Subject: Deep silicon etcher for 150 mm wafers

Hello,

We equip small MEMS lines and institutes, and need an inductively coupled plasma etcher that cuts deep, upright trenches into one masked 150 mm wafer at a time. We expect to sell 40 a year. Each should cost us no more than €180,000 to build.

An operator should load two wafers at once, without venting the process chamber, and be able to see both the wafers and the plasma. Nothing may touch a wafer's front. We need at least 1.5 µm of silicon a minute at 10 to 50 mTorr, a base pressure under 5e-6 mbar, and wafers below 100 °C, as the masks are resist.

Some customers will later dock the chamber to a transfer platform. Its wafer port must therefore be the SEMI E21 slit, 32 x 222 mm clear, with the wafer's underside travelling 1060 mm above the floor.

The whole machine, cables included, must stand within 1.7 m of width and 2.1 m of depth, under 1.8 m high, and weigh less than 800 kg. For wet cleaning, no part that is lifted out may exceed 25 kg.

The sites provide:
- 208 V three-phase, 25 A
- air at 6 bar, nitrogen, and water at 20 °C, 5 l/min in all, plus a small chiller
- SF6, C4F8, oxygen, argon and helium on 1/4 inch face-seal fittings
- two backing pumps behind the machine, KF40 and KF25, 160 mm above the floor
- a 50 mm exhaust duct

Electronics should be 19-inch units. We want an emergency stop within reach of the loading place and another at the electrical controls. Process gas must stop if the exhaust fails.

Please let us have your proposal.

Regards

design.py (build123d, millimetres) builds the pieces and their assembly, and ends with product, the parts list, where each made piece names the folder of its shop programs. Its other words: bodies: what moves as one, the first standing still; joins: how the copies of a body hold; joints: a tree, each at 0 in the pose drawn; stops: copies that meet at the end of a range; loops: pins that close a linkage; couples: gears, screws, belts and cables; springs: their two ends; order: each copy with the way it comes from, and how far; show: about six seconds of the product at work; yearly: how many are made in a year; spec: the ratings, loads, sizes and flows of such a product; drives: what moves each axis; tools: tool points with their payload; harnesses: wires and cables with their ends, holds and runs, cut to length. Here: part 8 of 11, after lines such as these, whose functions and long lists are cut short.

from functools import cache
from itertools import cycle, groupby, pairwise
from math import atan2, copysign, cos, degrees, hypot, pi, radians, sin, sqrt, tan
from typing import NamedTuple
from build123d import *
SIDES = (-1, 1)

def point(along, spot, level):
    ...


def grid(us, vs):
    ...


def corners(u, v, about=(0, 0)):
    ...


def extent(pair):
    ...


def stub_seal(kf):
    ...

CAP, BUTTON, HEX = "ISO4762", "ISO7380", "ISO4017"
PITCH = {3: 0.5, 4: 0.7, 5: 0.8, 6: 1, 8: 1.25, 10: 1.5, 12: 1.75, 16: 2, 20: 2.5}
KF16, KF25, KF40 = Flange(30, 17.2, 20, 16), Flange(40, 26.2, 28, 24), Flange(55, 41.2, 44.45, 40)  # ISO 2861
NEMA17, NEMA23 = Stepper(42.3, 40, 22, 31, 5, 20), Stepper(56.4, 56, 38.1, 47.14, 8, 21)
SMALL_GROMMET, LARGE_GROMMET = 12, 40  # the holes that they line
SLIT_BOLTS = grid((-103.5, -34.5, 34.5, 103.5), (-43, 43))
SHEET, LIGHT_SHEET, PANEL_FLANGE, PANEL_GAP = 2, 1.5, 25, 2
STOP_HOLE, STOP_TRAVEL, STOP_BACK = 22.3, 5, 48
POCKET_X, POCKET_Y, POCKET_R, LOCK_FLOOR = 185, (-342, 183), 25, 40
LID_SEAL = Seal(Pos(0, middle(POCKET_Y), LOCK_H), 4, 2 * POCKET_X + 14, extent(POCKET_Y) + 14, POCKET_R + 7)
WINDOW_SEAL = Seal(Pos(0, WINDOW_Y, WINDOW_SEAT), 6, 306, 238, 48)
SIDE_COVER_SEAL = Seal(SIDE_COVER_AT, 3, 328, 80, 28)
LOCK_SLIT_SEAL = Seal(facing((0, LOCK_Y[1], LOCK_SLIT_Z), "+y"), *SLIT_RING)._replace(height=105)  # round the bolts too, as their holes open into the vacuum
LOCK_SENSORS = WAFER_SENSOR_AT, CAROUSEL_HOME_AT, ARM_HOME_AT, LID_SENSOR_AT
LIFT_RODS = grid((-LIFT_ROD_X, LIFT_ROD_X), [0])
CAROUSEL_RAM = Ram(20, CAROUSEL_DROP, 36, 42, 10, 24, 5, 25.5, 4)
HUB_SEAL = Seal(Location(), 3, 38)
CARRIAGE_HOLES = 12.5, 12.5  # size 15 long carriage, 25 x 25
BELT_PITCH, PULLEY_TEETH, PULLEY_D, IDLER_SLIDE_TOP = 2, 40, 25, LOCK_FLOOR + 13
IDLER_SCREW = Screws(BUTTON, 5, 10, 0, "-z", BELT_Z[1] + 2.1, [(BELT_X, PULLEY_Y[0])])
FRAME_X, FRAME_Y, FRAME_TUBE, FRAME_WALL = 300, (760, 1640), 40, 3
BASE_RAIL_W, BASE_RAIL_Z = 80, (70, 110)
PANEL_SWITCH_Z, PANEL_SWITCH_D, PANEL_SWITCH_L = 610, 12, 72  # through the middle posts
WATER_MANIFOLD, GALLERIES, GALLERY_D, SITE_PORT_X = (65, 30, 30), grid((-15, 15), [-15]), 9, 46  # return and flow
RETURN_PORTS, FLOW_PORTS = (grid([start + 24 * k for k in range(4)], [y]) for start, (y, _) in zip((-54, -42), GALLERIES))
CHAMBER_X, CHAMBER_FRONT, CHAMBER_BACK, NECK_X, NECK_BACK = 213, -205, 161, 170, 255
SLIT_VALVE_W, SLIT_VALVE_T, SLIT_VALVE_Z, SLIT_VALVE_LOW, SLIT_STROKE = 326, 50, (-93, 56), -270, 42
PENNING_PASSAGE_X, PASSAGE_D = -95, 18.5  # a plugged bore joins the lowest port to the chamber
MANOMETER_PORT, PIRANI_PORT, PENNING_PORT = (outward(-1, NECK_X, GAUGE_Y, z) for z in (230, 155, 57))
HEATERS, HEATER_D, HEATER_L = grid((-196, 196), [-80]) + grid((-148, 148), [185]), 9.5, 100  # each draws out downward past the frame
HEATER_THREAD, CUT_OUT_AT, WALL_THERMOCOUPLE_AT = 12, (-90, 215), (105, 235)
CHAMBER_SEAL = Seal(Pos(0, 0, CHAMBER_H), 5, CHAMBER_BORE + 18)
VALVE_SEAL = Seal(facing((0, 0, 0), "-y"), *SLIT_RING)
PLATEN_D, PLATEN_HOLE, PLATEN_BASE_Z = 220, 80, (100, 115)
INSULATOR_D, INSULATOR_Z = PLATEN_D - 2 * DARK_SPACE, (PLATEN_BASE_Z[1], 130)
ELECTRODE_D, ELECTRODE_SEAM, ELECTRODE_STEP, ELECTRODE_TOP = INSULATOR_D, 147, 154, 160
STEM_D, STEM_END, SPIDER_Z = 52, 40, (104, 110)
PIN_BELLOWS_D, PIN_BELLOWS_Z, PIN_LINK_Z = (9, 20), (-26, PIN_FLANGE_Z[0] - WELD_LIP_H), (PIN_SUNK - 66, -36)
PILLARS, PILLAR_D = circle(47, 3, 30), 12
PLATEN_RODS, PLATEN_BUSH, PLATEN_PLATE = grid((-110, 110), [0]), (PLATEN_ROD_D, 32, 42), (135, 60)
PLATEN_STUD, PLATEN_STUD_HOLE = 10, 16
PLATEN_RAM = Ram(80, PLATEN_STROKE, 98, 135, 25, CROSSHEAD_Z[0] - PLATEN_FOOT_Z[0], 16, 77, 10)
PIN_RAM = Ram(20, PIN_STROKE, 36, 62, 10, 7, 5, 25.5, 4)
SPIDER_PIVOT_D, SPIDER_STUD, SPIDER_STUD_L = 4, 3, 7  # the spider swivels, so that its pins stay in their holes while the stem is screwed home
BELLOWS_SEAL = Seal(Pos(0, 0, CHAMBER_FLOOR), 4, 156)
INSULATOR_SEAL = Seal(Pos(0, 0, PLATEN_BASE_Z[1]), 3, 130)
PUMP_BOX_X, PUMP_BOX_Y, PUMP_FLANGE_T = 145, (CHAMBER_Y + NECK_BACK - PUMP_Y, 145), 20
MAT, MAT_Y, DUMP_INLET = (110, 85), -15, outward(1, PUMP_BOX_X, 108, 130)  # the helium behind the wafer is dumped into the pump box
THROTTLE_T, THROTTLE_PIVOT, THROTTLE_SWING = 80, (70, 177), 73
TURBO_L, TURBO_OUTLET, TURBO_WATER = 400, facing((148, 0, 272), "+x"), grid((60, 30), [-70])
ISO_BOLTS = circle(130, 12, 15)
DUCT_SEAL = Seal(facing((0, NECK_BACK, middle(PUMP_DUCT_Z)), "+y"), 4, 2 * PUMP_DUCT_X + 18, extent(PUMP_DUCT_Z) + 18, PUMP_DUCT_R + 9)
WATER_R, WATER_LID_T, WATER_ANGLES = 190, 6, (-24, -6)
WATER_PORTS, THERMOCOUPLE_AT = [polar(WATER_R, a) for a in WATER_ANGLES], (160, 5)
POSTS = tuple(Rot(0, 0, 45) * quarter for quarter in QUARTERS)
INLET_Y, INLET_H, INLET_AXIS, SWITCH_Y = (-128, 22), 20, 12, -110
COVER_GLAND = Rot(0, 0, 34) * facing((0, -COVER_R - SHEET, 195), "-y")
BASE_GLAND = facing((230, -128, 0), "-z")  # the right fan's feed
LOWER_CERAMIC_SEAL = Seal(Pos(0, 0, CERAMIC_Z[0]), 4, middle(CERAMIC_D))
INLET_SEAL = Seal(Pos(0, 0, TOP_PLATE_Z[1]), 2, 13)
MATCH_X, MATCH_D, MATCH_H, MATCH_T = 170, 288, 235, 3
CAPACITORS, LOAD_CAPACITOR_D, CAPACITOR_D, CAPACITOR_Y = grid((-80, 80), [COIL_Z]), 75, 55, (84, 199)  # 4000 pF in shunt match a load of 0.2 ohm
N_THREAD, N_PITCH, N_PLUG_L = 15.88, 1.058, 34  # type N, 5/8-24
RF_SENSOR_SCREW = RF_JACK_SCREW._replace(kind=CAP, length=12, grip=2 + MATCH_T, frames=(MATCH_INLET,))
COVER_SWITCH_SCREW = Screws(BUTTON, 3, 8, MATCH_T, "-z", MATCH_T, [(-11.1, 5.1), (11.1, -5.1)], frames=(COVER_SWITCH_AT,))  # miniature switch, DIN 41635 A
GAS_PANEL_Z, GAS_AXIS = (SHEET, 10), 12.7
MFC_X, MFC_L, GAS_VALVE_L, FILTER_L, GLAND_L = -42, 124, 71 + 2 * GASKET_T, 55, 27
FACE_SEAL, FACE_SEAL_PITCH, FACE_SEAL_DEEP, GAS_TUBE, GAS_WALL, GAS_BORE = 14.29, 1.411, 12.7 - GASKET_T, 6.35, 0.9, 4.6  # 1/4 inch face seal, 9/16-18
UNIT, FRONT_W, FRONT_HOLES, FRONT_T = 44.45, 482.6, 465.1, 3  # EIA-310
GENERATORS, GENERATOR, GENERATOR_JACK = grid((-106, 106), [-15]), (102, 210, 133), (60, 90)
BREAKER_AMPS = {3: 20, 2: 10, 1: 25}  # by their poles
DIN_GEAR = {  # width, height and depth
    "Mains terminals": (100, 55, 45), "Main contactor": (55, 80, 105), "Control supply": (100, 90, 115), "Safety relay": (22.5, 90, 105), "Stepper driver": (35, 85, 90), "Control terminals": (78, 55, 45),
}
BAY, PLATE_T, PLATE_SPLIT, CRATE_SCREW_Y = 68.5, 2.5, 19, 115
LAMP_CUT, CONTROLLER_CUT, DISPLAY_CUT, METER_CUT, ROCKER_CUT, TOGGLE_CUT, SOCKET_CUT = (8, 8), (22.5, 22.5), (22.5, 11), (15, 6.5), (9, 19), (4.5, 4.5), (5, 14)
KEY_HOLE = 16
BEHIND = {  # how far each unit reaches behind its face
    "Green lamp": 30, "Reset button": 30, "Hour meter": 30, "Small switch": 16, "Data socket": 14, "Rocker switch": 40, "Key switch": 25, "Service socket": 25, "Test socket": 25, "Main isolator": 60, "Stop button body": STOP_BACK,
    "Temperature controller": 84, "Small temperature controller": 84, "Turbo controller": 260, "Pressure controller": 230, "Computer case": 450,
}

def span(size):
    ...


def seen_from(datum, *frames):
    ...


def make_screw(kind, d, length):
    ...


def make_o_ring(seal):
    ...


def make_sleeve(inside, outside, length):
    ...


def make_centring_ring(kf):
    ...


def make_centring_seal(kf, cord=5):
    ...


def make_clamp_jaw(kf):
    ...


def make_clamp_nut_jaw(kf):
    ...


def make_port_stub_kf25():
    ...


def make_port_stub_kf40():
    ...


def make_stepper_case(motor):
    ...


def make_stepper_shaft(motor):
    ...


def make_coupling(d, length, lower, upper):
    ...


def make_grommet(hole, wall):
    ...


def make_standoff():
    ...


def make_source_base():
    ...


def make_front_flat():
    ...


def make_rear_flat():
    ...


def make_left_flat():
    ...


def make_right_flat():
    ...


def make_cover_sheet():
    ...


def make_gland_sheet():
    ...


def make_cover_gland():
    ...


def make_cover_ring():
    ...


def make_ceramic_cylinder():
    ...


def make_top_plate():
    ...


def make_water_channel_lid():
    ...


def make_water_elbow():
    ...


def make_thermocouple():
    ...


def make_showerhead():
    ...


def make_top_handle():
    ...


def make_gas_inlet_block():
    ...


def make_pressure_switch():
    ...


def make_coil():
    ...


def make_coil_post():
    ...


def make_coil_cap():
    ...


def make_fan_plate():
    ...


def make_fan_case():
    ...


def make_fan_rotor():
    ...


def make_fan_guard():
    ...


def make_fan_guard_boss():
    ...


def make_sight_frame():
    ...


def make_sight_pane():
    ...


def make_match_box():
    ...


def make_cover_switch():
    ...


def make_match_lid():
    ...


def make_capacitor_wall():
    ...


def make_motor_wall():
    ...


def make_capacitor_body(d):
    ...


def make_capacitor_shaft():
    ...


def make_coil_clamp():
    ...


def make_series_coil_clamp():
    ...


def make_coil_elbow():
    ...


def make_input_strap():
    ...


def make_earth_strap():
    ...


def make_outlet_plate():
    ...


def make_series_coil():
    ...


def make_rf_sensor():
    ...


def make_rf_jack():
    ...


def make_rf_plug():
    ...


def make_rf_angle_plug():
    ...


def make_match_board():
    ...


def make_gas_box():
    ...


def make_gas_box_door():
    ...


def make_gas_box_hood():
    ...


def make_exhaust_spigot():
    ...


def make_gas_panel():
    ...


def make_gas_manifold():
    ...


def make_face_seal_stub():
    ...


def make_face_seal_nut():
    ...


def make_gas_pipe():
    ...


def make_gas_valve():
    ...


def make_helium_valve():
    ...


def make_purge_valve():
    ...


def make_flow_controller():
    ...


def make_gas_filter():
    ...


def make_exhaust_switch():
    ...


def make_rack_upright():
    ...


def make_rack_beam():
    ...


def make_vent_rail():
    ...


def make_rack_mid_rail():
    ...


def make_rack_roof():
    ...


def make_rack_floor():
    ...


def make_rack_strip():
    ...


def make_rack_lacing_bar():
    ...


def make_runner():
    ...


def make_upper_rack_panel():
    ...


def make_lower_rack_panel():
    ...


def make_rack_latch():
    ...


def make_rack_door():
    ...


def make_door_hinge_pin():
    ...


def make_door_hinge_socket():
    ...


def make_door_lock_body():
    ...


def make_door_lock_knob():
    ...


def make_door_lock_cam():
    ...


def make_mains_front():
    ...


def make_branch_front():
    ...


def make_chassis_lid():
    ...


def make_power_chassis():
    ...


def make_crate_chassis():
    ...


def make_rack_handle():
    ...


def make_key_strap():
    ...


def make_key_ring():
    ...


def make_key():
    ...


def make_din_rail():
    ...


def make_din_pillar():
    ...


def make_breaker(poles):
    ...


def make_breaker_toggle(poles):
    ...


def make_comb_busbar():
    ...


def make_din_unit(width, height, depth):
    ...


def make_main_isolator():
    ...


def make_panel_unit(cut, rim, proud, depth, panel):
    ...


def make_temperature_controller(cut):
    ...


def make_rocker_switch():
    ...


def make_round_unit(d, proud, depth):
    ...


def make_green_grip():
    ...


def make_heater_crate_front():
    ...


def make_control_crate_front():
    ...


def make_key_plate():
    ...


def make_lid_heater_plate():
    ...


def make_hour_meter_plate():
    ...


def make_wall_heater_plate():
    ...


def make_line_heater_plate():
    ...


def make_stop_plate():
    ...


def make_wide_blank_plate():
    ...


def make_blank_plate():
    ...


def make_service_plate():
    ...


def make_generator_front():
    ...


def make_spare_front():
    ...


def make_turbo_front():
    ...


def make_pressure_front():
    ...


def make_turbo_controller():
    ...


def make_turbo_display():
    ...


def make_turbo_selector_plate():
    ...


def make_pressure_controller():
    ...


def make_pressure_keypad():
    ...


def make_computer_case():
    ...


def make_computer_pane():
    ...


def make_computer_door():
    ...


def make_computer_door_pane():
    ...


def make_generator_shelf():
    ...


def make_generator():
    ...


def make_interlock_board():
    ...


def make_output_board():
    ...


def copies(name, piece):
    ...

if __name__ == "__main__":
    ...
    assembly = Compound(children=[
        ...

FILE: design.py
        *copies("Centring ring KF16", make_centring_ring(KF16)),  # Centring ring KF16
        *copies("Centring seal KF16", make_centring_seal(KF16)),  # Centring seal KF16
        *copies("Clamp jaw KF16", make_clamp_jaw(KF16)),  # Clamp jaw KF16
        *copies("Clamp nut jaw KF16", make_clamp_nut_jaw(KF16)),  # Clamp nut jaw KF16
        *copies("Port stub KF25", make_port_stub_kf25()),  # Port stub KF25
        *copies("Stub seal KF25", make_o_ring(stub_seal(KF25))),  # Stub seal KF25
        *copies("Centring ring KF25", make_centring_ring(KF25)),  # Centring ring KF25
        *copies("Centring seal KF25", make_centring_seal(KF25)),  # Centring seal KF25
        *copies("Clamp jaw KF25", make_clamp_jaw(KF25)),  # Clamp jaw KF25
        *copies("Clamp nut jaw KF25", make_clamp_nut_jaw(KF25)),  # Clamp nut jaw KF25
        *copies("Port stub KF40", make_port_stub_kf40()),  # Port stub KF40
        *copies("Large flange seal", make_o_ring(stub_seal(KF40))),  # Large flange seal
        *copies("Centring ring KF40", make_centring_ring(KF40)),  # Centring ring KF40
        *copies("Centring seal KF40", make_centring_seal(KF40)),  # Centring seal KF40
        *copies("Clamp jaw KF40", make_clamp_jaw(KF40)),  # Clamp jaw KF40
        *copies("Clamp nut jaw KF40", make_clamp_nut_jaw(KF40)),  # Clamp nut jaw KF40
        *copies("Duct seal", make_o_ring(DUCT_SEAL)),  # Duct seal
        *copies("Source base", make_source_base()),  # Source base
        *copies("Front flat", make_front_flat()),  # Front flat
        *copies("Right flat", make_right_flat()),  # Right flat
        *copies("Rear flat", make_rear_flat()),  # Rear flat
        *copies("Left flat", make_left_flat()),  # Left flat
        *copies("Cover sheet", make_cover_sheet()),  # Cover sheet
        *copies("Gland sheet", make_gland_sheet()),  # Gland sheet
        *copies("Cover gland", make_cover_gland()),  # Cover gland
        *copies("Cover ring", make_cover_ring()),  # Cover ring
        *copies("Ceramic cylinder", make_ceramic_cylinder()),  # Ceramic cylinder
        *copies("Top plate", make_top_plate()),  # Top plate
        *copies("Water channel lid", make_water_channel_lid()),  # Water channel lid
        *copies("Hose elbow", make_water_elbow()),  # Hose elbow
        *copies("Thermocouple", make_thermocouple()),  # Thermocouple
        *copies("Showerhead", make_showerhead()),  # Showerhead
        *copies("Top handle", make_top_handle()),  # Top handle
        *copies("Gas inlet block", make_gas_inlet_block()),  # Gas inlet block
        *copies("Pressure switch", make_pressure_switch()),  # Pressure switch
        *copies("Coil", make_coil()),  # Coil
        *copies("Coil post", make_coil_post()),  # Coil post
        *copies("Coil cap", make_coil_cap()),  # Coil cap
        *copies("Fan plate", make_fan_plate()),  # Fan plate
        *copies("Fan case", make_fan_case()),  # Fan case
        *copies("Fan rotor", make_fan_rotor()),  # Fan rotor
        *copies("Fan guard", make_fan_guard()),  # Fan guard
        *copies("Fan guard boss", make_fan_guard_boss()),  # Fan guard boss
        *copies("Sight frame", make_sight_frame()),  # Sight frame
        *copies("Sight glass", make_sight_pane()),  # Sight glass
        *copies("Ceramic seal", make_o_ring(LOWER_CERAMIC_SEAL)),  # Ceramic seal
        *copies("Inlet seal", make_o_ring(INLET_SEAL)),  # Inlet seal
        *copies("Match box", make_match_box()),  # Match box
        *copies("Match lid", make_match_lid()),  # Match lid
        *copies("Capacitor wall", make_capacitor_wall()),  # Capacitor wall
        *copies("Motor wall", make_motor_wall()),  # Motor wall
        *copies("Load capacitor body", make_capacitor_body(LOAD_CAPACITOR_D)),  # Load capacitor body
        *copies("Load capacitor shaft", make_capacitor_shaft()),  # Load capacitor shaft
        *copies("Capacitor body", make_capacitor_body(CAPACITOR_D)),  # Capacitor body
        *copies("Capacitor shaft", make_capacitor_shaft()),  # Capacitor shaft
        *copies("Tuning coupling", make_coupling(19, 24, 6, 5)),  # Tuning coupling
        *copies("Tuning motor case", make_stepper_case(NEMA17)),  # Tuning motor case
        *copies("Tuning motor shaft", make_stepper_shaft(NEMA17)),  # Tuning motor shaft
        *copies("Coil clamp", make_coil_clamp()),  # Coil clamp
        *copies("Series coil clamp", make_series_coil_clamp()),  # Series coil clamp
        *copies("Coil elbow", make_coil_elbow()),  # Coil elbow
        *copies("Input strap", make_input_strap()),  # Input strap
        *copies("Earth strap", make_earth_strap()),  # Earth strap
        *copies("Outlet plate", make_outlet_plate()),  # Outlet plate
        *copies("Series coil", make_series_coil()),  # Series coil
        *copies("RF sensor", make_rf_sensor()),  # RF sensor
        *copies("Small grommet", make_grommet(SMALL_GROMMET, MATCH_T)),  # Small grommet
        *copies("Cover switch", make_cover_switch()),  # Cover switch
        *copies("RF jack", make_rf_jack()),  # RF jack
        *copies("RF plug", make_rf_plug()),  # RF plug
        *copies("RF angle plug", make_rf_angle_plug()),  # RF angle plug
        *copies("Match board", make_match_board()),  # Match board
        *copies("Standoff", make_standoff()),  # Standoff
        *copies("Gas box", make_gas_box()),  # Gas box
        *copies("Gas box door", make_gas_box_door()),  # Gas box door
        *copies("Gas box hood", make_gas_box_hood()),  # Gas box hood
        *copies("Exhaust spigot", make_exhaust_spigot()),  # Exhaust spigot
        *copies("Gas panel", make_gas_panel()),  # Gas panel
        *copies("Gas manifold", make_gas_manifold()),  # Gas manifold
        *copies("Face seal stub", make_face_seal_stub()),  # Face seal stub
        *copies("Face seal nut", make_face_seal_nut()),  # Face seal nut
        *copies("Gas pipe", make_gas_pipe()),  # Gas pipe
        *copies("Gas valve", make_gas_valve()),  # Gas valve
        *copies("Helium valve", make_helium_valve()),  # Helium valve
        *copies("Purge valve", make_purge_valve()),  # Purge valve
        *copies("Flow controller", make_flow_controller()),  # Flow controller
        *copies("Helium controller", make_flow_controller()),  # Helium controller
        *copies("Gas filter", make_gas_filter()),  # Gas filter
        *copies("Exhaust switch", make_exhaust_switch()),  # Exhaust switch
        *copies("Gas box socket", make_panel_unit(LAMP_CUT, 2, 12, 12, SHEET)),  # Gas box socket
        *copies("Rack upright", make_rack_upright()),  # Rack upright
        *copies("Rack beam", make_rack_beam()),  # Rack beam
        *copies("Vent rail", make_vent_rail()),  # Vent rail
        *copies("Rack mid rail", make_rack_mid_rail()),  # Rack mid rail
        *copies("Rack roof", make_rack_roof()),  # Rack roof
        *copies("Rack floor", make_rack_floor()),  # Rack floor
        *copies("Rack strip", make_rack_strip()),  # Rack strip
        *copies("Rack lacing bar", make_rack_lacing_bar()),  # Rack lacing bar
        *copies("Runner", make_runner()),  # Runner
        *copies("Lower rack panel", make_lower_rack_panel()),  # Lower rack panel
        *copies("Upper rack panel", make_upper_rack_panel()),  # Upper rack panel
        *copies("Rack latch", make_rack_latch()),  # Rack latch
        *copies("Rack door", make_rack_door()),  # Rack door
        *copies("Door hinge pin", make_door_hinge_pin()),  # Door hinge pin
        *copies("Door hinge socket", make_door_hinge_socket()),  # Door hinge socket
        *copies("Door lock body", make_door_lock_body()),  # Door lock body
        *copies("Door lock knob", make_door_lock_knob()),  # Door lock knob
        *copies("Door lock cam", make_door_lock_cam()),  # Door lock cam
        *copies("Generator shelf", make_generator_shelf()),  # Generator shelf
        *copies("Coil generator", make_generator()),  # Coil generator
        *copies("Platen generator", make_generator()),  # Platen generator
        *copies("Mains front", make_mains_front()),  # Mains front
        *copies("Branch front", make_branch_front()),  # Branch front
        *copies("Heater crate front", make_heater_crate_front()),  # Heater crate front
        *copies("Turbo front", make_turbo_front()),  # Turbo front
        *copies("Spare front", make_spare_front()),  # Spare front
        *copies("Pressure front", make_pressure_front()),  # Pressure front
        *copies("Control crate front", make_control_crate_front()),  # Control crate front
        *copies("Generator front", make_generator_front()),  # Generator front
        *copies("Power chassis", make_power_chassis()),  # Power chassis
        *copies("Crate chassis", make_crate_chassis()),  # Crate chassis
        *copies("Chassis lid", make_chassis_lid()),  # Chassis lid
        *copies("Rack handle", make_rack_handle()),  # Rack handle
        *copies("Key strap", make_key_strap()),  # Key strap
        *copies("Key ring", make_key_ring()),  # Key ring
        *copies("Key", make_key()),  # Key
        *copies("DIN rail", make_din_rail()),  # DIN rail
        *copies("DIN pillar", make_din_pillar()),  # DIN pillar
        *copies("Three pole breaker", make_breaker(3)),  # Three pole breaker
        *copies("Three pole toggle", make_breaker_toggle(3)),  # Three pole toggle
        *copies("Two pole breaker", make_breaker(2)),  # Two pole breaker
        *copies("Two pole toggle", make_breaker_toggle(2)),  # Two pole toggle
        *copies("One pole breaker", make_breaker(1)),  # One pole breaker
        *copies("One pole toggle", make_breaker_toggle(1)),  # One pole toggle
        *copies("Comb busbar", make_comb_busbar()),  # Comb busbar
        *copies("Main contactor", make_din_unit(*DIN_GEAR["Main contactor"])),  # Main contactor
        *copies("Main isolator", make_main_isolator()),  # Main isolator
        *copies("Mains terminals", make_din_unit(*DIN_GEAR["Mains terminals"])),  # Mains terminals
        *copies("Control supply", make_din_unit(*DIN_GEAR["Control supply"])),  # Control supply
        *copies("Safety relay", make_din_unit(*DIN_GEAR["Safety relay"])),  # Safety relay
        *copies("Stepper driver", make_din_unit(*DIN_GEAR["Stepper driver"])),  # Stepper driver
        *copies("Control terminals", make_din_unit(*DIN_GEAR["Control terminals"])),  # Control terminals
        *copies("Green lamp", make_panel_unit(LAMP_CUT, 1, 6, BEHIND["Green lamp"], FRONT_T)),  # Green lamp
        *copies("Reset button", make_panel_unit(LAMP_CUT, 1, 10, BEHIND["Reset button"], FRONT_T)),  # Reset button
        *copies("Key plate", make_key_plate()),  # Key plate
        *copies("Lid heater plate", make_lid_heater_plate()),  # Lid heater plate
        *copies("Hour meter plate", make_hour_meter_plate()),  # Hour meter plate
        *copies("Wall heater plate", make_wall_heater_plate()),  # Wall heater plate
        *copies("Line heater plate", make_line_heater_plate()),  # Line heater plate
        *copies("Stop plate", make_stop_plate()),  # Stop plate
        *copies("Wide blank plate", make_wide_blank_plate()),  # Wide blank plate
        *copies("Blank plate", make_blank_plate()),  # Blank plate
        *copies("Service plate", make_service_plate()),  # Service plate
        *copies("Temperature controller", make_temperature_controller(CONTROLLER_CUT)),  # Temperature controller
        *copies("Small temperature controller", make_temperature_controller(DISPLAY_CUT)),  # Small temperature controller
        *copies("Hour meter", make_panel_unit(METER_CUT, 2, 2, BEHIND["Hour meter"], PLATE_T)),  # Hour meter
        *copies("Rocker switch", make_rocker_switch()),  # Rocker switch
        *copies("Small switch", make_panel_unit(TOGGLE_CUT, 1.5, 3, BEHIND["Small switch"], PLATE_T)),  # Small switch
        *copies("Key switch", make_round_unit(22, 9, BEHIND["Key switch"])),  # Key switch
        *copies("Service socket", make_round_unit(27, 12, BEHIND["Service socket"])),  # Service socket
        *copies("Test socket", make_round_unit(19, 6, BEHIND["Test socket"])),  # Test socket
        *copies("Panel nut", make_sleeve(KEY_HOLE, 22, 4)),  # Panel nut
        *copies("Data socket", make_panel_unit(SOCKET_CUT, 1.5, 2, BEHIND["Data socket"], PLATE_T)),  # Data socket
        *copies("Green grip", make_green_grip()),  # Green grip
        *copies("Turbo controller", make_turbo_controller()),  # Turbo controller
        *copies("Turbo display", make_turbo_display()),  # Turbo display
        *copies("Turbo selector plate", make_turbo_selector_plate()),  # Turbo selector plate
        *copies("Pressure controller", make_pressure_controller()),  # Pressure controller
        *copies("Pressure keypad", make_pressure_keypad()),  # Pressure keypad
        *copies("Computer case", make_computer_case()),  # Computer case
        *copies("Computer pane", make_computer_pane()),  # Computer pane
        *copies("Computer door", make_computer_door()),  # Computer door
        *copies("Computer door pane", make_computer_door_pane()),  # Computer door pane
        *copies("Interlock board", make_interlock_board()),  # Interlock board
        *copies("Output board", make_output_board()),  # Output board
        *copies("PEEK cap screw M6x40", make_screw(CAP, 6, 40)),  # PEEK cap screw M6x40
        *copies("Stainless cap screw M3x12", make_screw(CAP, 3, 12)),  # Stainless cap screw M3x12
        *copies("Stainless cap screw M4x12", make_screw(CAP, 4, 12)),  # Stainless cap screw M4x12
        *copies("Stainless cap screw M4x16", make_screw(CAP, 4, 16)),  # Stainless cap screw M4x16
        *copies("Stainless cap screw M4x25", make_screw(CAP, 4, 25)),  # Stainless cap screw M4x25
        *copies("Stainless cap screw M4x70", make_screw(CAP, 4, 70)),  # Stainless cap screw M4x70
        *copies("Stainless cap screw M5x12", make_screw(CAP, 5, 12)),  # Stainless cap screw M5x12
        *copies("Stainless cap screw M5x20", make_screw(CAP, 5, 20)),  # Stainless cap screw M5x20
        *copies("Stainless cap screw M6x20", make_screw(CAP, 6, 20)),  # Stainless cap screw M6x20
        *copies("Stainless cap screw M6x35", make_screw(CAP, 6, 35)),  # Stainless cap screw M6x35
        *copies("Stainless cap screw M6x90", make_screw(CAP, 6, 90)),  # Stainless cap screw M6x90
        *copies("Stainless cap screw M8x16", make_screw(CAP, 8, 16)),  # Stainless cap screw M8x16
        *copies("Stainless cap screw M8x35", make_screw(CAP, 8, 35)),  # Stainless cap screw M8x35
        *copies("Stainless cap screw M8x70", make_screw(CAP, 8, 70)),  # Stainless cap screw M8x70
        *copies("Stainless cap screw M10x35", make_screw(CAP, 10, 35)),  # Stainless cap screw M10x35
        *copies("Stainless button screw M3x8", make_screw(BUTTON, 3, 8)),  # Stainless button screw M3x8
        *copies("Stainless button screw M3x20", make_screw(BUTTON, 3, 20)),  # Stainless button screw M3x20
        *copies("Stainless button screw M4x8", make_screw(BUTTON, 4, 8)),  # Stainless button screw M4x8
        *copies("Stainless button screw M4x25", make_screw(BUTTON, 4, 25)),  # Stainless button screw M4x25
        *copies("Stainless button screw M4x35", make_screw(BUTTON, 4, 35)),  # Stainless button screw M4x35
        *copies("Stainless button screw M5x10", make_screw(BUTTON, 5, 10)),  # Stainless button screw M5x10
        *copies("Stainless button screw M6x10", make_screw(BUTTON, 6, 10)),  # Stainless button screw M6x10
        *copies("Stainless button screw M10x35", make_screw(BUTTON, 10, 35)),  # Stainless button screw M10x35
        *copies("Stainless hexagon screw M10x35", make_screw(HEX, 10, 35)),  # Stainless hexagon screw M10x35
        *copies("Vented anodised cap screw M4x12", make_screw(CAP, 4, 12)),  # Vented anodised cap screw M4x12
    ])


# ======== What the pieces are ========
AXIS, WHITE = [(0, 0)], "#e6e6e8 paint"
TUBE, GREY_STEEL, LIGHT_STEEL = (("mild steel S235", paint) for paint in (WHITE, "#707070 paint", "#c4c4c4 paint"))
PANEL, COVER, CHASSIS = ("steel DC01", WHITE), ("aluminium 5052-H32", WHITE), ("aluminium 5052-H32", "aluminium")
ALUMINIUM, ANODISED, PAINTED = (("aluminium 6061-T6", finish) for finish in ("aluminium", "anodised aluminium", WHITE))
STAINLESS, PIPE, VACUUM_STEEL = ((f"stainless steel {grade}", "stainless") for grade in ("304", "304L", "316L"))
SHAFT_STEEL, SILVERED, ALUMINA = ("hardened shaft steel", "chrome"), ("copper", "silver"), ("ceramic Al2O3", "white ceramic")
PTFE, PEEK, ACETAL, BOARD = ("PTFE", "white plastic"), ("PEEK", "#b8a888 plastic"), ("acetal (POM)", "black plastic"), ("FR4", "green plastic")
STOP_BUTTON = "emergency stop button 22 mm, 42 mm head, twist release, 2 NC"
GAS_SPRING = "traction gas spring with eyes 6/19, stroke 55, pulls 500 N, oil-damped to 20 mm/s"
LOCK_MOTOR, TUNING_MOTOR = "stepper motor NEMA 23 x 56, 1.2 N m, 24 V 2.8 A", "stepper motor NEMA 17 x 40, 0.4 N m, 24 V 1.5 A"
ARM_GUIDE = "miniature stainless profile rail 15 x 490 with long carriage, vacuum grease"
FEEDTHROUGH = "rotary vacuum feedthrough, magnetic fluid, bolted flange 70, shaft 10"
SLIT_VALVE_NAME, THROTTLE_NAME = "transfer valve, slit 32 x 222, with its double-acting air cylinder, locks shut without air", "pendulum throttle valve ISO-F200 with geared stepper motor, 24 V 50 W"
TURBO_NAME, MANOMETER = "turbomolecular pump with built-in motor, 1250 l/s, inlet ISO-F200, outlet KF40", "heated capacitance manometer 82 x 132, KF16, 100 mTorr, 24 V 12 W"
PIRANI_VALVE_NAME, PENNING_VALVE_NAME = (f"in-line vacuum valve KF{size} in a heater jacket, air to open" for size in (16, 25))
FAN, FAN_GUARD = "round axial fan 184 x 55 with its motor, 24 V 30 W", "wire finger guard for a 184 fan"
CAPACITOR, EXHAUST_SWITCH = "variable vacuum capacitor with lead screw, 100 to 1000 pF 5 kV, 55 x 115, shaft 6", "exhaust pressure switch, 24 V"
ISO_RING = "ISO200 centring ring with a 5.3 mm FKM O-ring and an outer ring"
LOAD_CAPACITOR = "variable vacuum capacitor with lead screw, 150 to 4000 pF 3 kV, 75 x 115, shaft 6"
DOOR_HINGE, DOOR_LOCK_NAME = "weld-on lift-off hinge 12 x 80", "quarter-turn cabinet lock with key-locking wing knob and detent, grip 58"
TURBO_CONTROLLER, PRESSURE_CONTROLLER = "turbo pump controller, 208 V 750 W", "adaptive pressure controller, half rack, 208 V 100 W"
COMPUTER = "industrial computer, 19 inch 4U, with a locking drive door, 208 V 250 W"


def made(folder, stock, tapped=None):
    return {"folder": folder, "material": stock[0], "finish": stock[1], **({"threads": tapped} if tapped else {})}


def bought(name, finish, grams, tapped=None, **more):
    return {"bought": name, "finish": finish, "grams": grams, **({"threads": tapped} if tapped else {}), **more}


def threads(d, along, spots, start, end, male=False, pitch=None):
    return [{"male": male, "d": d, "pitch": pitch or PITCH[d], "from": point(along, spot, start), "to": point(along, spot, end)} for spot in spots]


def face_seals(along, spots, reaches, male=False):
    return [thread for reach in reaches for thread in threads(FACE_SEAL, along, spots, *reach, male, FACE_SEAL_PITCH)]


def gland_thread(frame, deep):
    return [{"male": False, "d": 12, "pitch": 0.75, "from": tuple(frame.position), "to": tuple((frame * Pos(0, 0, -deep)).position)}]


def two_ends(half):
    return [(side * half, side * (half - FACE_SEAL_DEEP)) for side in SIDES]


def screw(screws):
    material, finish = {"Stainless": STAINLESS, "Vented anodised": ANODISED, "PEEK": PEEK}[screws.stuff]
    return {"bought": f"{screws.kind} M{screws.d}x{screws.length}", "finish": finish, "material": material}


def o_ring(seal):
    mean = (2 * (seal.width + seal.height) - (8 - 2 * pi) * seal.r) / pi if seal.r else seal.width
    name = f"FKM O-ring {mean - seal.cord:.0f} x {seal.cord:g}, laid in a rectangle" if seal.r else f"ORING {mean - seal.cord:g}x{seal.cord:g}"
    return {"bought": name, "finish": "black rubber", "material": "rubber FKM"}


def centring(size):
    return f"{size} centring ring of stainless steel with a 5 mm FKM O-ring"


def clamp(size):
    return f"hinged clamp for {size} flanges, two jaws and a wing nut"


def breaker(poles):
    return f"circuit breaker {poles}-pole C{BREAKER_AMPS[poles]}, with rail clip"


def cylinder_case(ram, grams):
    bolts, deep = corners(ram.pitch / 2, ram.pitch / 2), 2 * ram.thread
    tapped = threads(ram.thread, "z", bolts, 0, deep) + threads(ram.thread, "z", bolts, ram.length, ram.length - deep)
    tapped += threads(ram.thread, "y", [(0, port.position.Z) for port in ram.ports], ram.side / 2, ram.side / 2 - 7, pitch=min(1, PITCH[ram.thread]))
    return bought(f"compact air cylinder {ram.bore} x {ram.stroke}, double acting", "aluminium", grams, tapped)


def cylinder_rod(ram, grams):
    tip = ram.length + ram.out
    return bought(cylinder_case(ram, grams)["bought"], "stainless", grams, threads(ram.rod_thread, "z", AXIS, tip, tip + (ram.stud or -2 * ram.rod_thread), bool(ram.stud)))


MFC_THREADS = face_seals("x", [(0, GAS_AXIS)], two_ends(MFC_L / 2), True)
GENERATOR_THREADS = threads(5, "z", corners(60, 170), 0, 10) + threads(N_THREAD, "y", [GENERATOR_JACK], GENERATOR[1] + 19, GENERATOR[1] + 9, True, N_PITCH)
PANEL_THREAD = threads(KEY_HOLE, "z", AXIS, 0, -25, True, 1)
ELBOW_THREAD = threads(8, "z", AXIS, 0, -WATER_LID_T, True, 1)
GAS_VALVE_THREADS = face_seals("x", AXIS, two_ends(GAS_VALVE_L / 2 + FACE_SEAL_DEEP))
CAPACITOR_THREADS = threads(6, "z", AXIS, 0, 8) + threads(4, "z", grid([0], span(18)), extent(CAPACITOR_Y), extent(CAPACITOR_Y) - 8)

PIECES = {
    # Lock stand
    "Stand post": made("stand_post", TUBE),
    "Stand cross rail": made("stand_cross_rail", TUBE),
    "Stand side rail": made("stand_side_rail", TUBE),
    "Foot plate": made("foot_plate", TUBE),
    "Foot nut": {"bought": "ISO4035 M10", "finish": "zinc steel"},
    "Levelling foot": bought("low levelling foot M10 x 37, pad 40", "zinc steel", 80, threads(10, "z", AXIS, 8, 45, True)),
    "Latch keeper": made("latch_keeper", TUBE),
    "Stand top": made("stand_top", PAINTED),
    "Front panel": made("front_panel", PANEL),
    "Stand back panel": made("stand_back_panel", PANEL),
    "Stand side panel": made("stand_side_panel", PANEL),
    "Panel latch": bought("flush lift-and-turn panel latch with M6 draw screw", "black plastic", 130, threads(6, "z", AXIS, -PANEL_FLANGE, -PANEL_FLANGE - 8, True)),
    "Stop recess": made("stop_recess", ("PA12", "white plastic")),
    "Stop button body": bought(STOP_BUTTON, "grey plastic", 35, threads(22, "z", AXIS, -STOP_BACK, 0, True, 1.5)),
    "Stop button head": bought(STOP_BUTTON, "#e8301c plastic", 14),
    "Stop button nut": bought("ring nut M22 x 1.5 for push buttons", "grey plastic", 4, threads(22, "z", AXIS, 0, 6, pitch=1.5)),
    "Stop button disc": bought("yellow backing disc for emergency stop, 58", "#e8b814 plastic", 3),
    # Process stand
    "Base rail": made("base_rail", TUBE),
    "Front sill": made("front_sill", TUBE),
    "Rear sill": made("rear_sill", TUBE),
    "Frame post": made("frame_post", TUBE, threads(PANEL_SWITCH_D, "x", [(0, PANEL_SWITCH_Z - BASE_RAIL_Z[1])], *span(FRAME_TUBE / 2), pitch=1)),
    "Rear post": made("rear_post", TUBE),
    "Upper rail": made("upper_rail", TUBE),
    "Rear rail": made("rear_rail", TUBE),
    "Frame tie": made("frame_tie", TUBE),
    "Lacing bar": made("lacing_bar", TUBE),
    "Lacing crossbar": made("lacing_crossbar", TUBE),
    "Gap guard": made("gap_guard", TUBE),
    "Panel switch": bought("plunger interlock switch M12 x 1 with lock nut and lead, 24 V 1 A", "stainless", 45, threads(PANEL_SWITCH_D, "z", AXIS, -6, -PANEL_SWITCH_L, True, 1)),
    "Tie mount": bought("self-adhesive cable tie mount 19 x 19", "black plastic", 1, material="PA6"),
    "Jack bush": made("jack_bush", TUBE),
    "Jack screw": bought("levelling spindle M20 x 95 with its lock nut", "zinc steel", 275, threads(20, "z", AXIS, 10, 95, True)),
    "Front foot": bought("levelling foot M20, 105 high, pad 60, with its lock nut", "zinc steel", 480, threads(20, "z", AXIS, 28, 105, True)),
    "Base rail cap": made("base_rail_cap", TUBE),
    "Anchor lug": made("anchor_lug", TUBE),
    "Bracket base": made("bracket_base", GREY_STEEL),
    "Bracket rib": made("bracket_rib", GREY_STEEL),
    "Bracket back": made("bracket_back", GREY_STEEL),
    "Bracket socket": made("bracket_socket", GREY_STEEL),
    "Service duct": made("service_duct", TUBE),
    "Duct cap": bought("ribbed tube plug 90 x 60", "black plastic", 45, material="LDPE"),
    "Duct tab": made("duct_tab", TUBE),
    "Service rail": made("service_rail", LIGHT_STEEL),
    "Service rail cap": made("service_rail_cap", LIGHT_STEEL),
    "Service rail end": made("service_rail_end", LIGHT_STEEL),
    "Service rail leg": made("service_rail_leg", LIGHT_STEEL),
    "Left process panel": made("left_process_panel", PANEL),
    "Right process panel": made("right_process_panel", PANEL),
    "Flush pull": bought("snap-in flush pull 88 x 38", "black plastic", 16, material="ABS"),
    "Rear panel": made("rear_panel", PANEL),
    "Large grommet": bought("rubber grommet for a 40 hole in 2 mm sheet", "black rubber", 5, material="rubber EPDM"),
    "Module socket": bought("heavy-duty bulkhead socket, size 24B, 108 poles and earth, 250 V 10 A", "grey paint", 320),  # the heaters' socket has a 24-pole insert in the same housing
    "Valve island": bought("pilot valve island with bus node and exhaust throttles, 22 stations on two separate supplies, 24 V 0.5 W each", "aluminium", 1500, threads(4, "z", corners(110, 25), 0, -9)),
    "Air regulator": bought("air filter regulator G1/8, 0.5 to 8 bar", "grey plastic", 220, threads(4, "z", grid(span(14), [0]), 0, -9)),
    "Junction box": bought("sensor junction box, six M8 sockets, 24 V 4 A", "black plastic", 110),
    "Water manifold": made("water_manifold", ANODISED, threads(10, "x", GALLERIES, WATER_MANIFOLD[0], WATER_MANIFOLD[0] - 9, pitch=1) + threads(8, "z", RETURN_PORTS + FLOW_PORTS, -WATER_MANIFOLD[2], 8 - WATER_MANIFOLD[2], pitch=1)),
    "Manifold plug": bought("screw plug M10 x 1 with seal", "stainless", 9, threads(10, "z", AXIS, 0, -7, True, 1)),
    "Flow switch": bought("angle flow switch M8 x 1 for 6 mm tube, reed contact 24 V, made from 0.6 l/min", "stainless", 70, ELBOW_THREAD),

    "Bed bar": made("bed_bar", ALUMINIUM),
    "Bearer": made("bearer", ALUMINIUM),
    "Pipe cradle": made("pipe_cradle", ACETAL),
    # Load lock
    "Lock body": made("lock_body", ALUMINIUM, threads(8, "z", LIFT_RODS, 0, 16) + threads(12, "z", LOCK_SENSORS, 0, LOCK_FLOOR, pitch=1)),
    "Lock side cover": made("lock_side_cover", ALUMINIUM),
    "Lock lid": made("lock_lid", ALUMINIUM),
    "Lock window": made("lock_window", ("acrylic", "clear")),
    "Window frame": made("window_frame", ALUMINIUM),
    "Hinge bar": made("hinge_bar", ALUMINIUM),
    "Dowel pin": {"bought": "ISO2338 8x50"},
    "Earth stud": bought("earthing stud M6 with nuts", "stainless", 14, threads(6, "z", AXIS, 0, -10, True)),
    "Strut bracket": made("strut_bracket", ALUMINIUM),
    "Gas spring tube": bought(GAS_SPRING, "black paint", 150),
    "Gas spring rod": bought(GAS_SPRING, "chrome", 40),
    "Strut pin": {"bought": "ISO2338 6x18"},
    "Lid latch": made("lid_latch", PAINTED),
    "Latch bracket": made("latch_bracket", ALUMINIUM),
    "Latch knob": made("latch_knob", ALUMINIUM),
    "Latch washer": {"bought": "DIN137 M6"},
    "Lid catch": made("lid_catch", STAINLESS),
    "Lid seal": o_ring(LID_SEAL),
    "Window seal": o_ring(WINDOW_SEAL),
    "Side cover seal": o_ring(SIDE_COVER_SEAL),
    # Carousel
    "Carousel": made("carousel", ALUMINIUM),
    "Wafer": bought("silicon wafer 150 x 0.675", "blackened steel", 28, material="crystal silicon", prop=True),
    "Carousel shaft": made("carousel_shaft", STAINLESS),
    "Carousel hub": made("carousel_hub", ALUMINIUM),
    "Carousel bush": bought("plain bush 16 x 22 x 16", "bronze", 24, material="bronze CuSn12"),
    "Shaft seal": bought("spring-loaded FKM shaft seal 16 x 22 x 6", "black rubber", 2, material="rubber FKM"),
    "Carousel guide rod": made("carousel_guide_rod", SHAFT_STEEL, threads(8, "z", AXIS, 0, 12, True)),
    "Carousel ball bush": bought("linear ball bush 12 x 21 x 30", "stainless", 42),
    "Carousel yoke": made("carousel_yoke", ALUMINIUM),
    "Carousel lift base": made("carousel_lift_base", ALUMINIUM),
    "Carousel cylinder case": cylinder_case(CAROUSEL_RAM, 95),
    "Carousel cylinder rod": cylinder_rod(CAROUSEL_RAM, 35),
    "Lock motor case": bought(LOCK_MOTOR, "black paint", 560),
    "Lock motor shaft": bought(LOCK_MOTOR, "stainless", 150),
    "Lock coupling": bought("clamp coupling 8 to 8, 25 x 30", "aluminium", 35),
    "Optical sensor": bought("vacuum-tight reflective sensor M12 with a seal under its collar, range set up to 200, 24 V", "stainless", 45, threads(12, "z", AXIS, 0, -60, True, 1)),
    "Hub seal": o_ring(HUB_SEAL),
    # Transfer arm
    "Arm rail": bought(ARM_GUIDE, "stainless", 510),
    "Arm carriage": bought(ARM_GUIDE, "stainless", 95, threads(3, "z", corners(*CARRIAGE_HOLES), 16, 11)),
    "Arm stop": {"bought": "ISO2338 6x28"},
    "Arm riser": made("arm_riser", ALUMINIUM),
    "Belt clamp": made("belt_clamp", ALUMINIUM),
    "Arm blade": made("arm_blade", ANODISED),
    "Feedthrough housing": bought(FEEDTHROUGH, "stainless", 850),
    "Feedthrough shaft": bought(FEEDTHROUGH, "stainless", 130),
    "Motor stool": made("motor_stool", ALUMINIUM),
    "Drive pulley": bought("timing pulley 2 mm, 40 teeth, clamp hub, bore 10", "aluminium", 20),
    "Idler pulley": bought("timing idler 2 mm, 40 teeth, dry ball bearings, bore 8", "aluminium", 20),
    "Idler post": made("idler_post", STAINLESS, threads(8, "z", AXIS, 0, -12, True)),
    "Idler slide": made("idler_slide", ALUMINIUM, threads(8, "z", IDLER_SCREW.spots, IDLER_SLIDE_TOP, LOCK_FLOOR)),
    "Arm belt": bought("timing belt 2 mm, 9 wide, 1052 long, vacuum grade", "black rubber", 14, material="rubber FKM", flexible=True),
    # Chamber, slit valve and gauges
    "Chamber": made("chamber", ANODISED, threads(PLATEN_STUD, "z", PLATEN_RODS, 0, PLATEN_STUD_HOLE) + threads(HEATER_THREAD, "z", HEATERS, 0, 12, pitch=1) + threads(20, "y", [(PENNING_PASSAGE_X, PENNING_PORT.position.Z)], NECK_BACK, NECK_BACK - 17, pitch=1.5)),
    "Left chamber cover": made("left_chamber_cover", COVER),
    "Right chamber cover": made("right_chamber_cover", COVER),
    "Viewport flange": made("viewport_flange", ALUMINIUM),
    "Viewport glass": bought("window 54 x 8: quartz 6 thick, with an RF mesh and a UV filter glass laminated on the air side", "#45463a plastic", 42, material="quartz glass"),
    "Viewport washer": made("viewport_washer", ("rubber FKM", "black rubber")),
    "Cartridge heater": bought(f"screw-in cartridge heater 9.5 x {HEATER_L}, 208 V 250 W", "stainless", 60, threads(HEATER_THREAD, "z", AXIS, 0, -10, True, 1)),
    "Thermal cut-out": bought("bimetal thermal cut-out, opens at 80 C, manual reset, M4 stud, 250 V 10 A", "brass", 10, threads(4, "z", AXIS, 0, -6, True)),
    "Passage plug": bought("screw plug M20 x 1.5 with FKM seal", "stainless", 45, threads(20, "z", AXIS, 0, -14, True, 1.5)),
    "Slit adapter": made("slit_adapter", ANODISED),
    "Slit valve body": bought(SLIT_VALVE_NAME, "aluminium", 6560, threads(8, "y", SLIT_BOLTS, 0, 9) + threads(8, "y", SLIT_BOLTS, SLIT_VALVE_T, SLIT_VALVE_T - 9)),
    "Slit valve gate": bought(SLIT_VALVE_NAME, "aluminium", 813),
    "Manometer port": bought(MANOMETER, "blackened steel", 87, material="stainless steel 316L"),
    "Manometer head": bought(MANOMETER, "#b81c18 paint", 800),
    "Thermal gauge": bought("Pirani gauge KF16 in a round case, 24 V 1 W", "stainless", 110),
    "Cold cathode gauge": bought("cold cathode gauge KF25 in a round case, 24 V 2 W", "stainless", 600),
    "Pirani valve": bought(PIRANI_VALVE_NAME, "#383838 plastic", 330, material="stainless steel 304"),
    "Pirani valve cap": bought(PIRANI_VALVE_NAME, "#c8281c plastic", 2),
    "Cold cathode valve": bought(PENNING_VALVE_NAME, "#383838 plastic", 380, material="stainless steel 304"),
    "Cold cathode valve cap": bought(PENNING_VALVE_NAME, "#b81c18 plastic", 5),
    "Chamber seal": o_ring(CHAMBER_SEAL),
    "Lock slit seal": o_ring(LOCK_SLIT_SEAL),
    "Slit seal": o_ring(VALVE_SEAL),
    # Platen
    "Bellows flange": made("bellows_flange", VACUUM_STEEL),
    "Platen bellows": made("platen_bellows", VACUUM_STEEL),
    "Platen base": made("platen_base", VACUUM_STEEL, threads(6, "z", PILLARS, PLATEN_BASE_Z[0], PLATEN_BASE_Z[0] + 10)),
    "Platen insulator": made("platen_insulator", ALUMINA),
    "Platen shield": made("platen_shield", ANODISED),
    "Lower electrode": made("lower_electrode", ANODISED, threads(STEM_D, "z", AXIS, INSULATOR_Z[1], ELECTRODE_SEAM, pitch=1.5)),
    "Upper electrode": made("upper_electrode", ANODISED),
    "Coolant tube": made("coolant_tube", ALUMINIUM),
    "Feed rod": made("feed_rod", ALUMINIUM),
    "Feed screen": made("feed_screen", ALUMINIUM),
    "RF can": made("rf_can", CHASSIS),
    "RF can floor": made("rf_can_floor", CHASSIS),
    "RF break": bought("insulating compression union 8 to 6 x 70", PEEK[1], 12, material="PEEK"),
    "Chuck base": made("chuck_base", ALUMINA),
    "Chuck electrode": made("chuck_electrode", ("molybdenum", "stainless")),
    "Chuck contact": bought("alumina-insulated feedthrough pin 6 x 216 with a potted lead, 3 kV", "white ceramic", 25, material="ceramic Al2O3"),
    "Chuck supply": bought("bipolar high-voltage module with RF filters, 24 V 5 W in, +2 and -2 kV out", "aluminium", 70),
    "Chuck": made("chuck", ALUMINA),
    "Edge ring": made("edge_ring", ALUMINA),
    "Platen stem": made("platen_stem", ALUMINIUM, threads(STEM_D, "z", AXIS, INSULATOR_Z[1], ELECTRODE_SEAM, True, 1.5)),
    "Pin flange": made("pin_flange", VACUUM_STEEL),
    "Pin bellows": made("pin_bellows", VACUUM_STEEL),
    "Lift rod": made("lift_rod", VACUUM_STEEL, threads(5, "z", AXIS, PIN_LINK_Z[1], PIN_LINK_Z[1] + 7)),
    "Pin spider": made("pin_spider", PEEK),
    "Spider screw": bought("shoulder screw 4 x 6, M3", "stainless", 2, threads(SPIDER_STUD, "z", AXIS, 0, -SPIDER_STUD_L, True), material="stainless steel 304"),
    "Lift pin": made("lift_pin", ALUMINA),
    "Pin link": made("pin_link", PEEK, threads(5, "z", AXIS, 0, -8, True) + threads(5, "z", AXIS, extent(PIN_LINK_Z), extent(PIN_LINK_Z) + 6, True)),
    "Platen pillar": made("platen_pillar", STAINLESS, threads(6, "z", AXIS, 0, 9, True)),
    "Platen guide rod": made("platen_guide_rod", SHAFT_STEEL, threads(PLATEN_STUD, "z", AXIS, 0, 1.5 * PLATEN_STUD, True)),
    "Platen ball bush": bought("linear ball bush 20 x 32 x 42", "stainless", 90),
    "Crosshead": made("crosshead", ALUMINIUM),
    "Platen lift base": made("platen_lift_base", ALUMINIUM),
    "Platen cylinder case": cylinder_case(PLATEN_RAM, 1900),
    "Platen cylinder rod": cylinder_rod(PLATEN_RAM, 680),
    "Pin cylinder case": cylinder_case(PIN_RAM, 130),
    "Pin cylinder rod": cylinder_rod(PIN_RAM, 36),
    "Cylinder sensor": bought("magnetic cylinder sensor with clamp screw, 4 mm slot, two switch points, 24 V", "black plastic", 2),
    "Pilot check valve": bought("pilot-operated check valve with throttle, M10 x 1, swivelling, tee inlet and pilot for 4 mm tube", "aluminium", 30, threads(10, "z", AXIS, 0, -6, True, 1)),
    "Bellows seal": o_ring(BELLOWS_SEAL),
    "Insulator seal": o_ring(INSULATOR_SEAL),
    # Pumping
    "Pump box": made("pump_box", ANODISED, threads(8, "x", [tuple(DUMP_INLET.position)[1:]], PUMP_BOX_X, PUMP_BOX_X - 8, pitch=1)),
    "Heater mat": bought("self-adhesive silicone heater mat 220 x 170, 208 V 150 W with thermostat", "black rubber", 260),
    "Throttle body": bought(THROTTLE_NAME, "aluminium", 24000, threads(10, "z", ISO_BOLTS, 0, 18) + threads(10, "z", ISO_BOLTS, THROTTLE_T, THROTTLE_T - 18)),
    "Throttle gate": bought(THROTTLE_NAME, "aluminium", 1800),
    "Turbo case": bought(TURBO_NAME, "stainless", 26300, threads(8, "z", TURBO_WATER, TURBO_L, TURBO_L - 8, pitch=1)),
    "Turbo rotor": bought(TURBO_NAME, "aluminium", 4500),
    "Centring ring ISO200": bought(ISO_RING, "stainless", 110),
    "Centring seal ISO200": bought(ISO_RING, "black rubber", 26, material="rubber FKM"),
    "Outer ring ISO200": bought(ISO_RING, "aluminium", 80),
    "Backing valve": bought("bellows-sealed angle valve KF40 with a round air actuator, normally shut", "stainless", 750),
    "Angle valve KF25": bought("bellows-sealed angle valve KF25 with a round air actuator, normally shut", "stainless", 280),
    "Vent valve": bought("bellows-sealed vent valve KF16 with a 6 mm push-in inlet and a round air actuator, normally shut", "stainless", 190),
    "Lock turbo": bought("small turbomolecular pump KF40, 35 l/s, backing KF25, 24 V 80 W", "aluminium", 2400),
    "Lock gate valve": bought("miniature gate valve KF40, air to open", "aluminium", 650),
    "Lock line valve": bought("bellows-sealed in-line valve KF25, air to open", "aluminium", 380),
    "Weld tee": bought("butt weld tee for 28 x 2 tube", "stainless", 170, material="stainless steel 304L"),
    "Line bellows": bought("formed vacuum bellows DN25 x 45 with weld ends", "stainless", 40, material="stainless steel 316L"),
    "Foreline tee": bought("reducing tee KF40 to KF25", "stainless", 330),
    "Foreline": made("foreline", PIPE),
    "Bypass line": made("bypass_line", PIPE),
    "Lock line": made("lock_line", PIPE),
    "Weld flange KF40": bought("weld flange KF40, short", "stainless", 60, material="stainless steel 304L"),
    "Weld flange KF25": bought("weld flange KF25, short", "stainless", 40, material="stainless steel 304L"),
    "Port stub KF16": made("port_stub_kf16", STAINLESS),
    "Small flange seal": o_ring(stub_seal(KF16)),
    "Centring ring KF16": bought(centring("KF16"), "stainless", 2.5),
    "Centring seal KF16": bought(centring("KF16"), "black rubber", 2.5, material="rubber FKM"),
    "Clamp jaw KF16": bought(clamp("KF16"), "aluminium", 16),
    "Clamp nut jaw KF16": bought(clamp("KF16"), "aluminium", 30),
    "Port stub KF25": made("port_stub_kf25", STAINLESS),
    "Stub seal KF25": o_ring(stub_seal(KF25)),
    "Centring ring KF25": bought(centring("KF25"), "stainless", 7),
    "Centring seal KF25": bought(centring("KF25"), "black rubber", 3.8, material="rubber FKM"),
    "Clamp jaw KF25": bought(clamp("KF25"), "aluminium", 23),
    "Clamp nut jaw KF25": bought(clamp("KF25"), "aluminium", 37),
    "Port stub KF40": made("port_stub_kf40", STAINLESS),
    "Large flange seal": o_ring(stub_seal(KF40)),
    "Centring ring KF40": bought(centring("KF40"), "stainless", 6),
    "Centring seal KF40": bought(centring("KF40"), "black rubber", 5.3, material="rubber FKM"),
    "Clamp jaw KF40": bought(clamp("KF40"), "aluminium", 32),
    "Clamp nut jaw KF40": bought(clamp("KF40"), "aluminium", 46),
    "Duct seal": o_ring(DUCT_SEAL),
    # Source
    "Source base": made("source_base", ANODISED, gland_thread(BASE_GLAND, 8)),
    "Front flat": made("front_flat", PAINTED),
    "Right flat": made("right_flat", PAINTED),
    "Rear flat": made("rear_flat", PAINTED),
    "Left flat": made("left_flat", PAINTED),
    "Cover sheet": made("cover_sheet", COVER),
    "Gland sheet": made("gland_sheet", COVER, gland_thread(*seen_from(POSTS[3], COVER_GLAND), SHEET)),
    "Cover gland": bought("screened cable gland M12 with bend guard", "chrome", 22, threads(12, "z", AXIS, 0, -6, True, 0.75)),
    "Cover ring": made("cover_ring", COVER),
    "Ceramic cylinder": made("ceramic_cylinder", ALUMINA),
    "Top plate": made("top_plate", ANODISED),
    "Water channel lid": made("water_channel_lid", ANODISED, threads(8, "z", WATER_PORTS, 0, -WATER_LID_T, pitch=1)),
    "Hose elbow": bought("O-ring sealed elbow M8 x 1 for 6 mm tube, for water and vacuum", "stainless", 30, ELBOW_THREAD),
    "Thermocouple": bought("screw-in thermocouple type K, M8, angled outlet", "stainless", 25, threads(8, "z", AXIS, 0, -12, True)),
    "Showerhead": made("showerhead", ANODISED),
    "Top handle": bought("angled tubular handle, 240 long", "black plastic", 190),
    "Gas inlet block": made("gas_inlet_block", VACUUM_STEEL, threads(10, "z", [(0, SWITCH_Y)], INLET_H, INLET_AXIS - 3, pitch=1)),
    "Pressure switch": bought("vacuum overpressure switch M10 x 1, 24 V", "stainless", 55, threads(10, "z", AXIS, 0, -8, True, 1)),
    "Coil": made("coil", SILVERED),
    "Coil post": made("coil_post", PTFE),
    "Coil cap": made("coil_cap", PTFE),
    "Fan plate": made("fan_plate", ALUMINIUM),
    "Fan case": bought(FAN, "black paint", 620),
    "Fan rotor": bought(FAN, "black plastic", 260),
    "Fan guard": bought(FAN_GUARD, "black paint", 110),
    "Fan guard boss": bought(FAN_GUARD, "aluminium", 12),
    "Sight frame": made("sight_frame", ("brass C360", "brass")),
    "Sight glass": bought("dark UV filter glass 112 x 112 x 11, laminated with an RF mesh", "#45463a plastic", 325, material="glass"),
    "Ceramic seal": o_ring(LOWER_CERAMIC_SEAL),
    "Inlet seal": o_ring(INLET_SEAL),
    # Matching units: the coil's, then the platen's
    "Match box": made("match_box", COVER),
    "Match lid": made("match_lid", COVER),
    "Capacitor wall": made("capacitor_wall", PTFE),
    "Motor wall": made("motor_wall", CHASSIS),
    "Load capacitor body": bought(LOAD_CAPACITOR, "silver", 1300, CAPACITOR_THREADS),
    "Load capacitor shaft": bought(LOAD_CAPACITOR, "stainless", 24),
    "Capacitor body": bought(CAPACITOR, "silver", 750, CAPACITOR_THREADS),
    "Capacitor shaft": bought(CAPACITOR, "stainless", 24),
    "Tuning coupling": bought("insulating clamp coupling 6 to 5, 19 x 24", "white plastic", 12),
    "Tuning motor case": bought(TUNING_MOTOR, "black paint", 230, threads(3, "z", corners(NEMA17.pitch / 2, NEMA17.pitch / 2), 0, -6)),
    "Tuning motor shaft": bought(TUNING_MOTOR, "stainless", 55),
    "Coil clamp": made("coil_clamp", SILVERED),
    "Series coil clamp": made("series_coil_clamp", SILVERED),
    "Coil elbow": bought("compression elbow, 10 mm tube to 6 mm hose", "brass", 55, material="brass CW617N"),
    "Input strap": made("input_strap", SILVERED),
    "Earth strap": made("earth_strap", SILVERED),
    "Outlet plate": made("outlet_plate", CHASSIS),
    "Series coil": made("series_coil", SILVERED),
    "RF sensor": bought("RF current transformer with capacitive voltage tap, 13.56 MHz 1 kW", "black plastic", 16, threads(3, "z", RF_SENSOR_SCREW.spots, -MATCH_T, -MATCH_T - 8)),
    "Cover switch": bought("sealed plunger microswitch with a lead, 24 V 1 A", "black plastic", 8, threads(3, "z", COVER_SWITCH_SCREW.spots, 0, -6)),
    "Small grommet": bought("rubber grommet for a 12 hole in 3 mm sheet", "black rubber", 1, material="rubber EPDM"),
    "RF jack": bought("N jack, 50 ohm, four-hole flange", "chrome", 32, threads(N_THREAD, "z", AXIS, 19, 9, True, N_PITCH)),
    "RF plug": bought("N plug, 50 ohm, crimp, for 10.3 cable", "chrome", 36, threads(N_THREAD, "z", AXIS, 9, 19, pitch=N_PITCH)),
    "RF angle plug": bought("right-angle N plug, 50 ohm, crimp, for 10.3 cable", "chrome", 70, threads(N_THREAD, "z", AXIS, 9, 19, pitch=N_PITCH)),
    "Match board": made("match_board", BOARD),
    "Standoff": bought("nylon board support 8 high, M3 stud and locking barb", "white plastic", 0.3, threads(3, "z", AXIS, 0, -3, True), material="PA6"),
    # Gas box
    "Gas box": made("gas_box", PANEL),
    "Gas box door": made("gas_box_door", PANEL),
    "Gas box hood": made("gas_box_hood", PANEL),
    "Exhaust spigot": made("exhaust_spigot", TUBE),
    "Gas panel": made("gas_panel", ALUMINIUM),
    "Gas manifold": made("gas_manifold", VACUUM_STEEL),
    "Face seal stub": bought("face seal 1/4 male weld body", "stainless", 18, face_seals("z", AXIS, [(GLAND_L, GLAND_L - 15)], True), material="stainless steel 316L"),
    "Face seal nut": bought("face seal 1/4 gland with female nut and retained gasket", "stainless", 30, face_seals("z", AXIS, [(-FACE_SEAL_DEEP, 0)]), material="stainless steel 316L"),
    "Gas pipe": made("gas_pipe", VACUUM_STEEL),
    "Gas valve": bought("diaphragm valve 1/4 face seal female with retained gaskets, air to open", "stainless", 270, GAS_VALVE_THREADS, material="stainless steel 316L"),
    "Helium valve": bought("three-port diaphragm valve 1/4 face seal female with retained gaskets, air to fill, spring to dump", "stainless", 300, GAS_VALVE_THREADS, material="stainless steel 316L"),
    "Purge valve": bought("angle diaphragm valve, weld end and 6 mm tube, air to open", "stainless", 250, material="stainless steel 316L"),
    "Flow controller": bought("mass flow controller 1/4 face seal, 1 slm, 28.5 wide on its foot plate, 24 V 4 W, RS-485", "grey paint", 736, MFC_THREADS),
    "Helium controller": bought("helium pressure controller with flow meter, 1/4 face seal, 20 Torr, on its foot plate, 24 V", "grey paint", 760, MFC_THREADS),
    "Gas filter": bought("in-line gas filter 1/4 face seal male", "stainless", 70, face_seals("x", AXIS, two_ends(FILTER_L / 2), True), material="stainless steel 316L"),
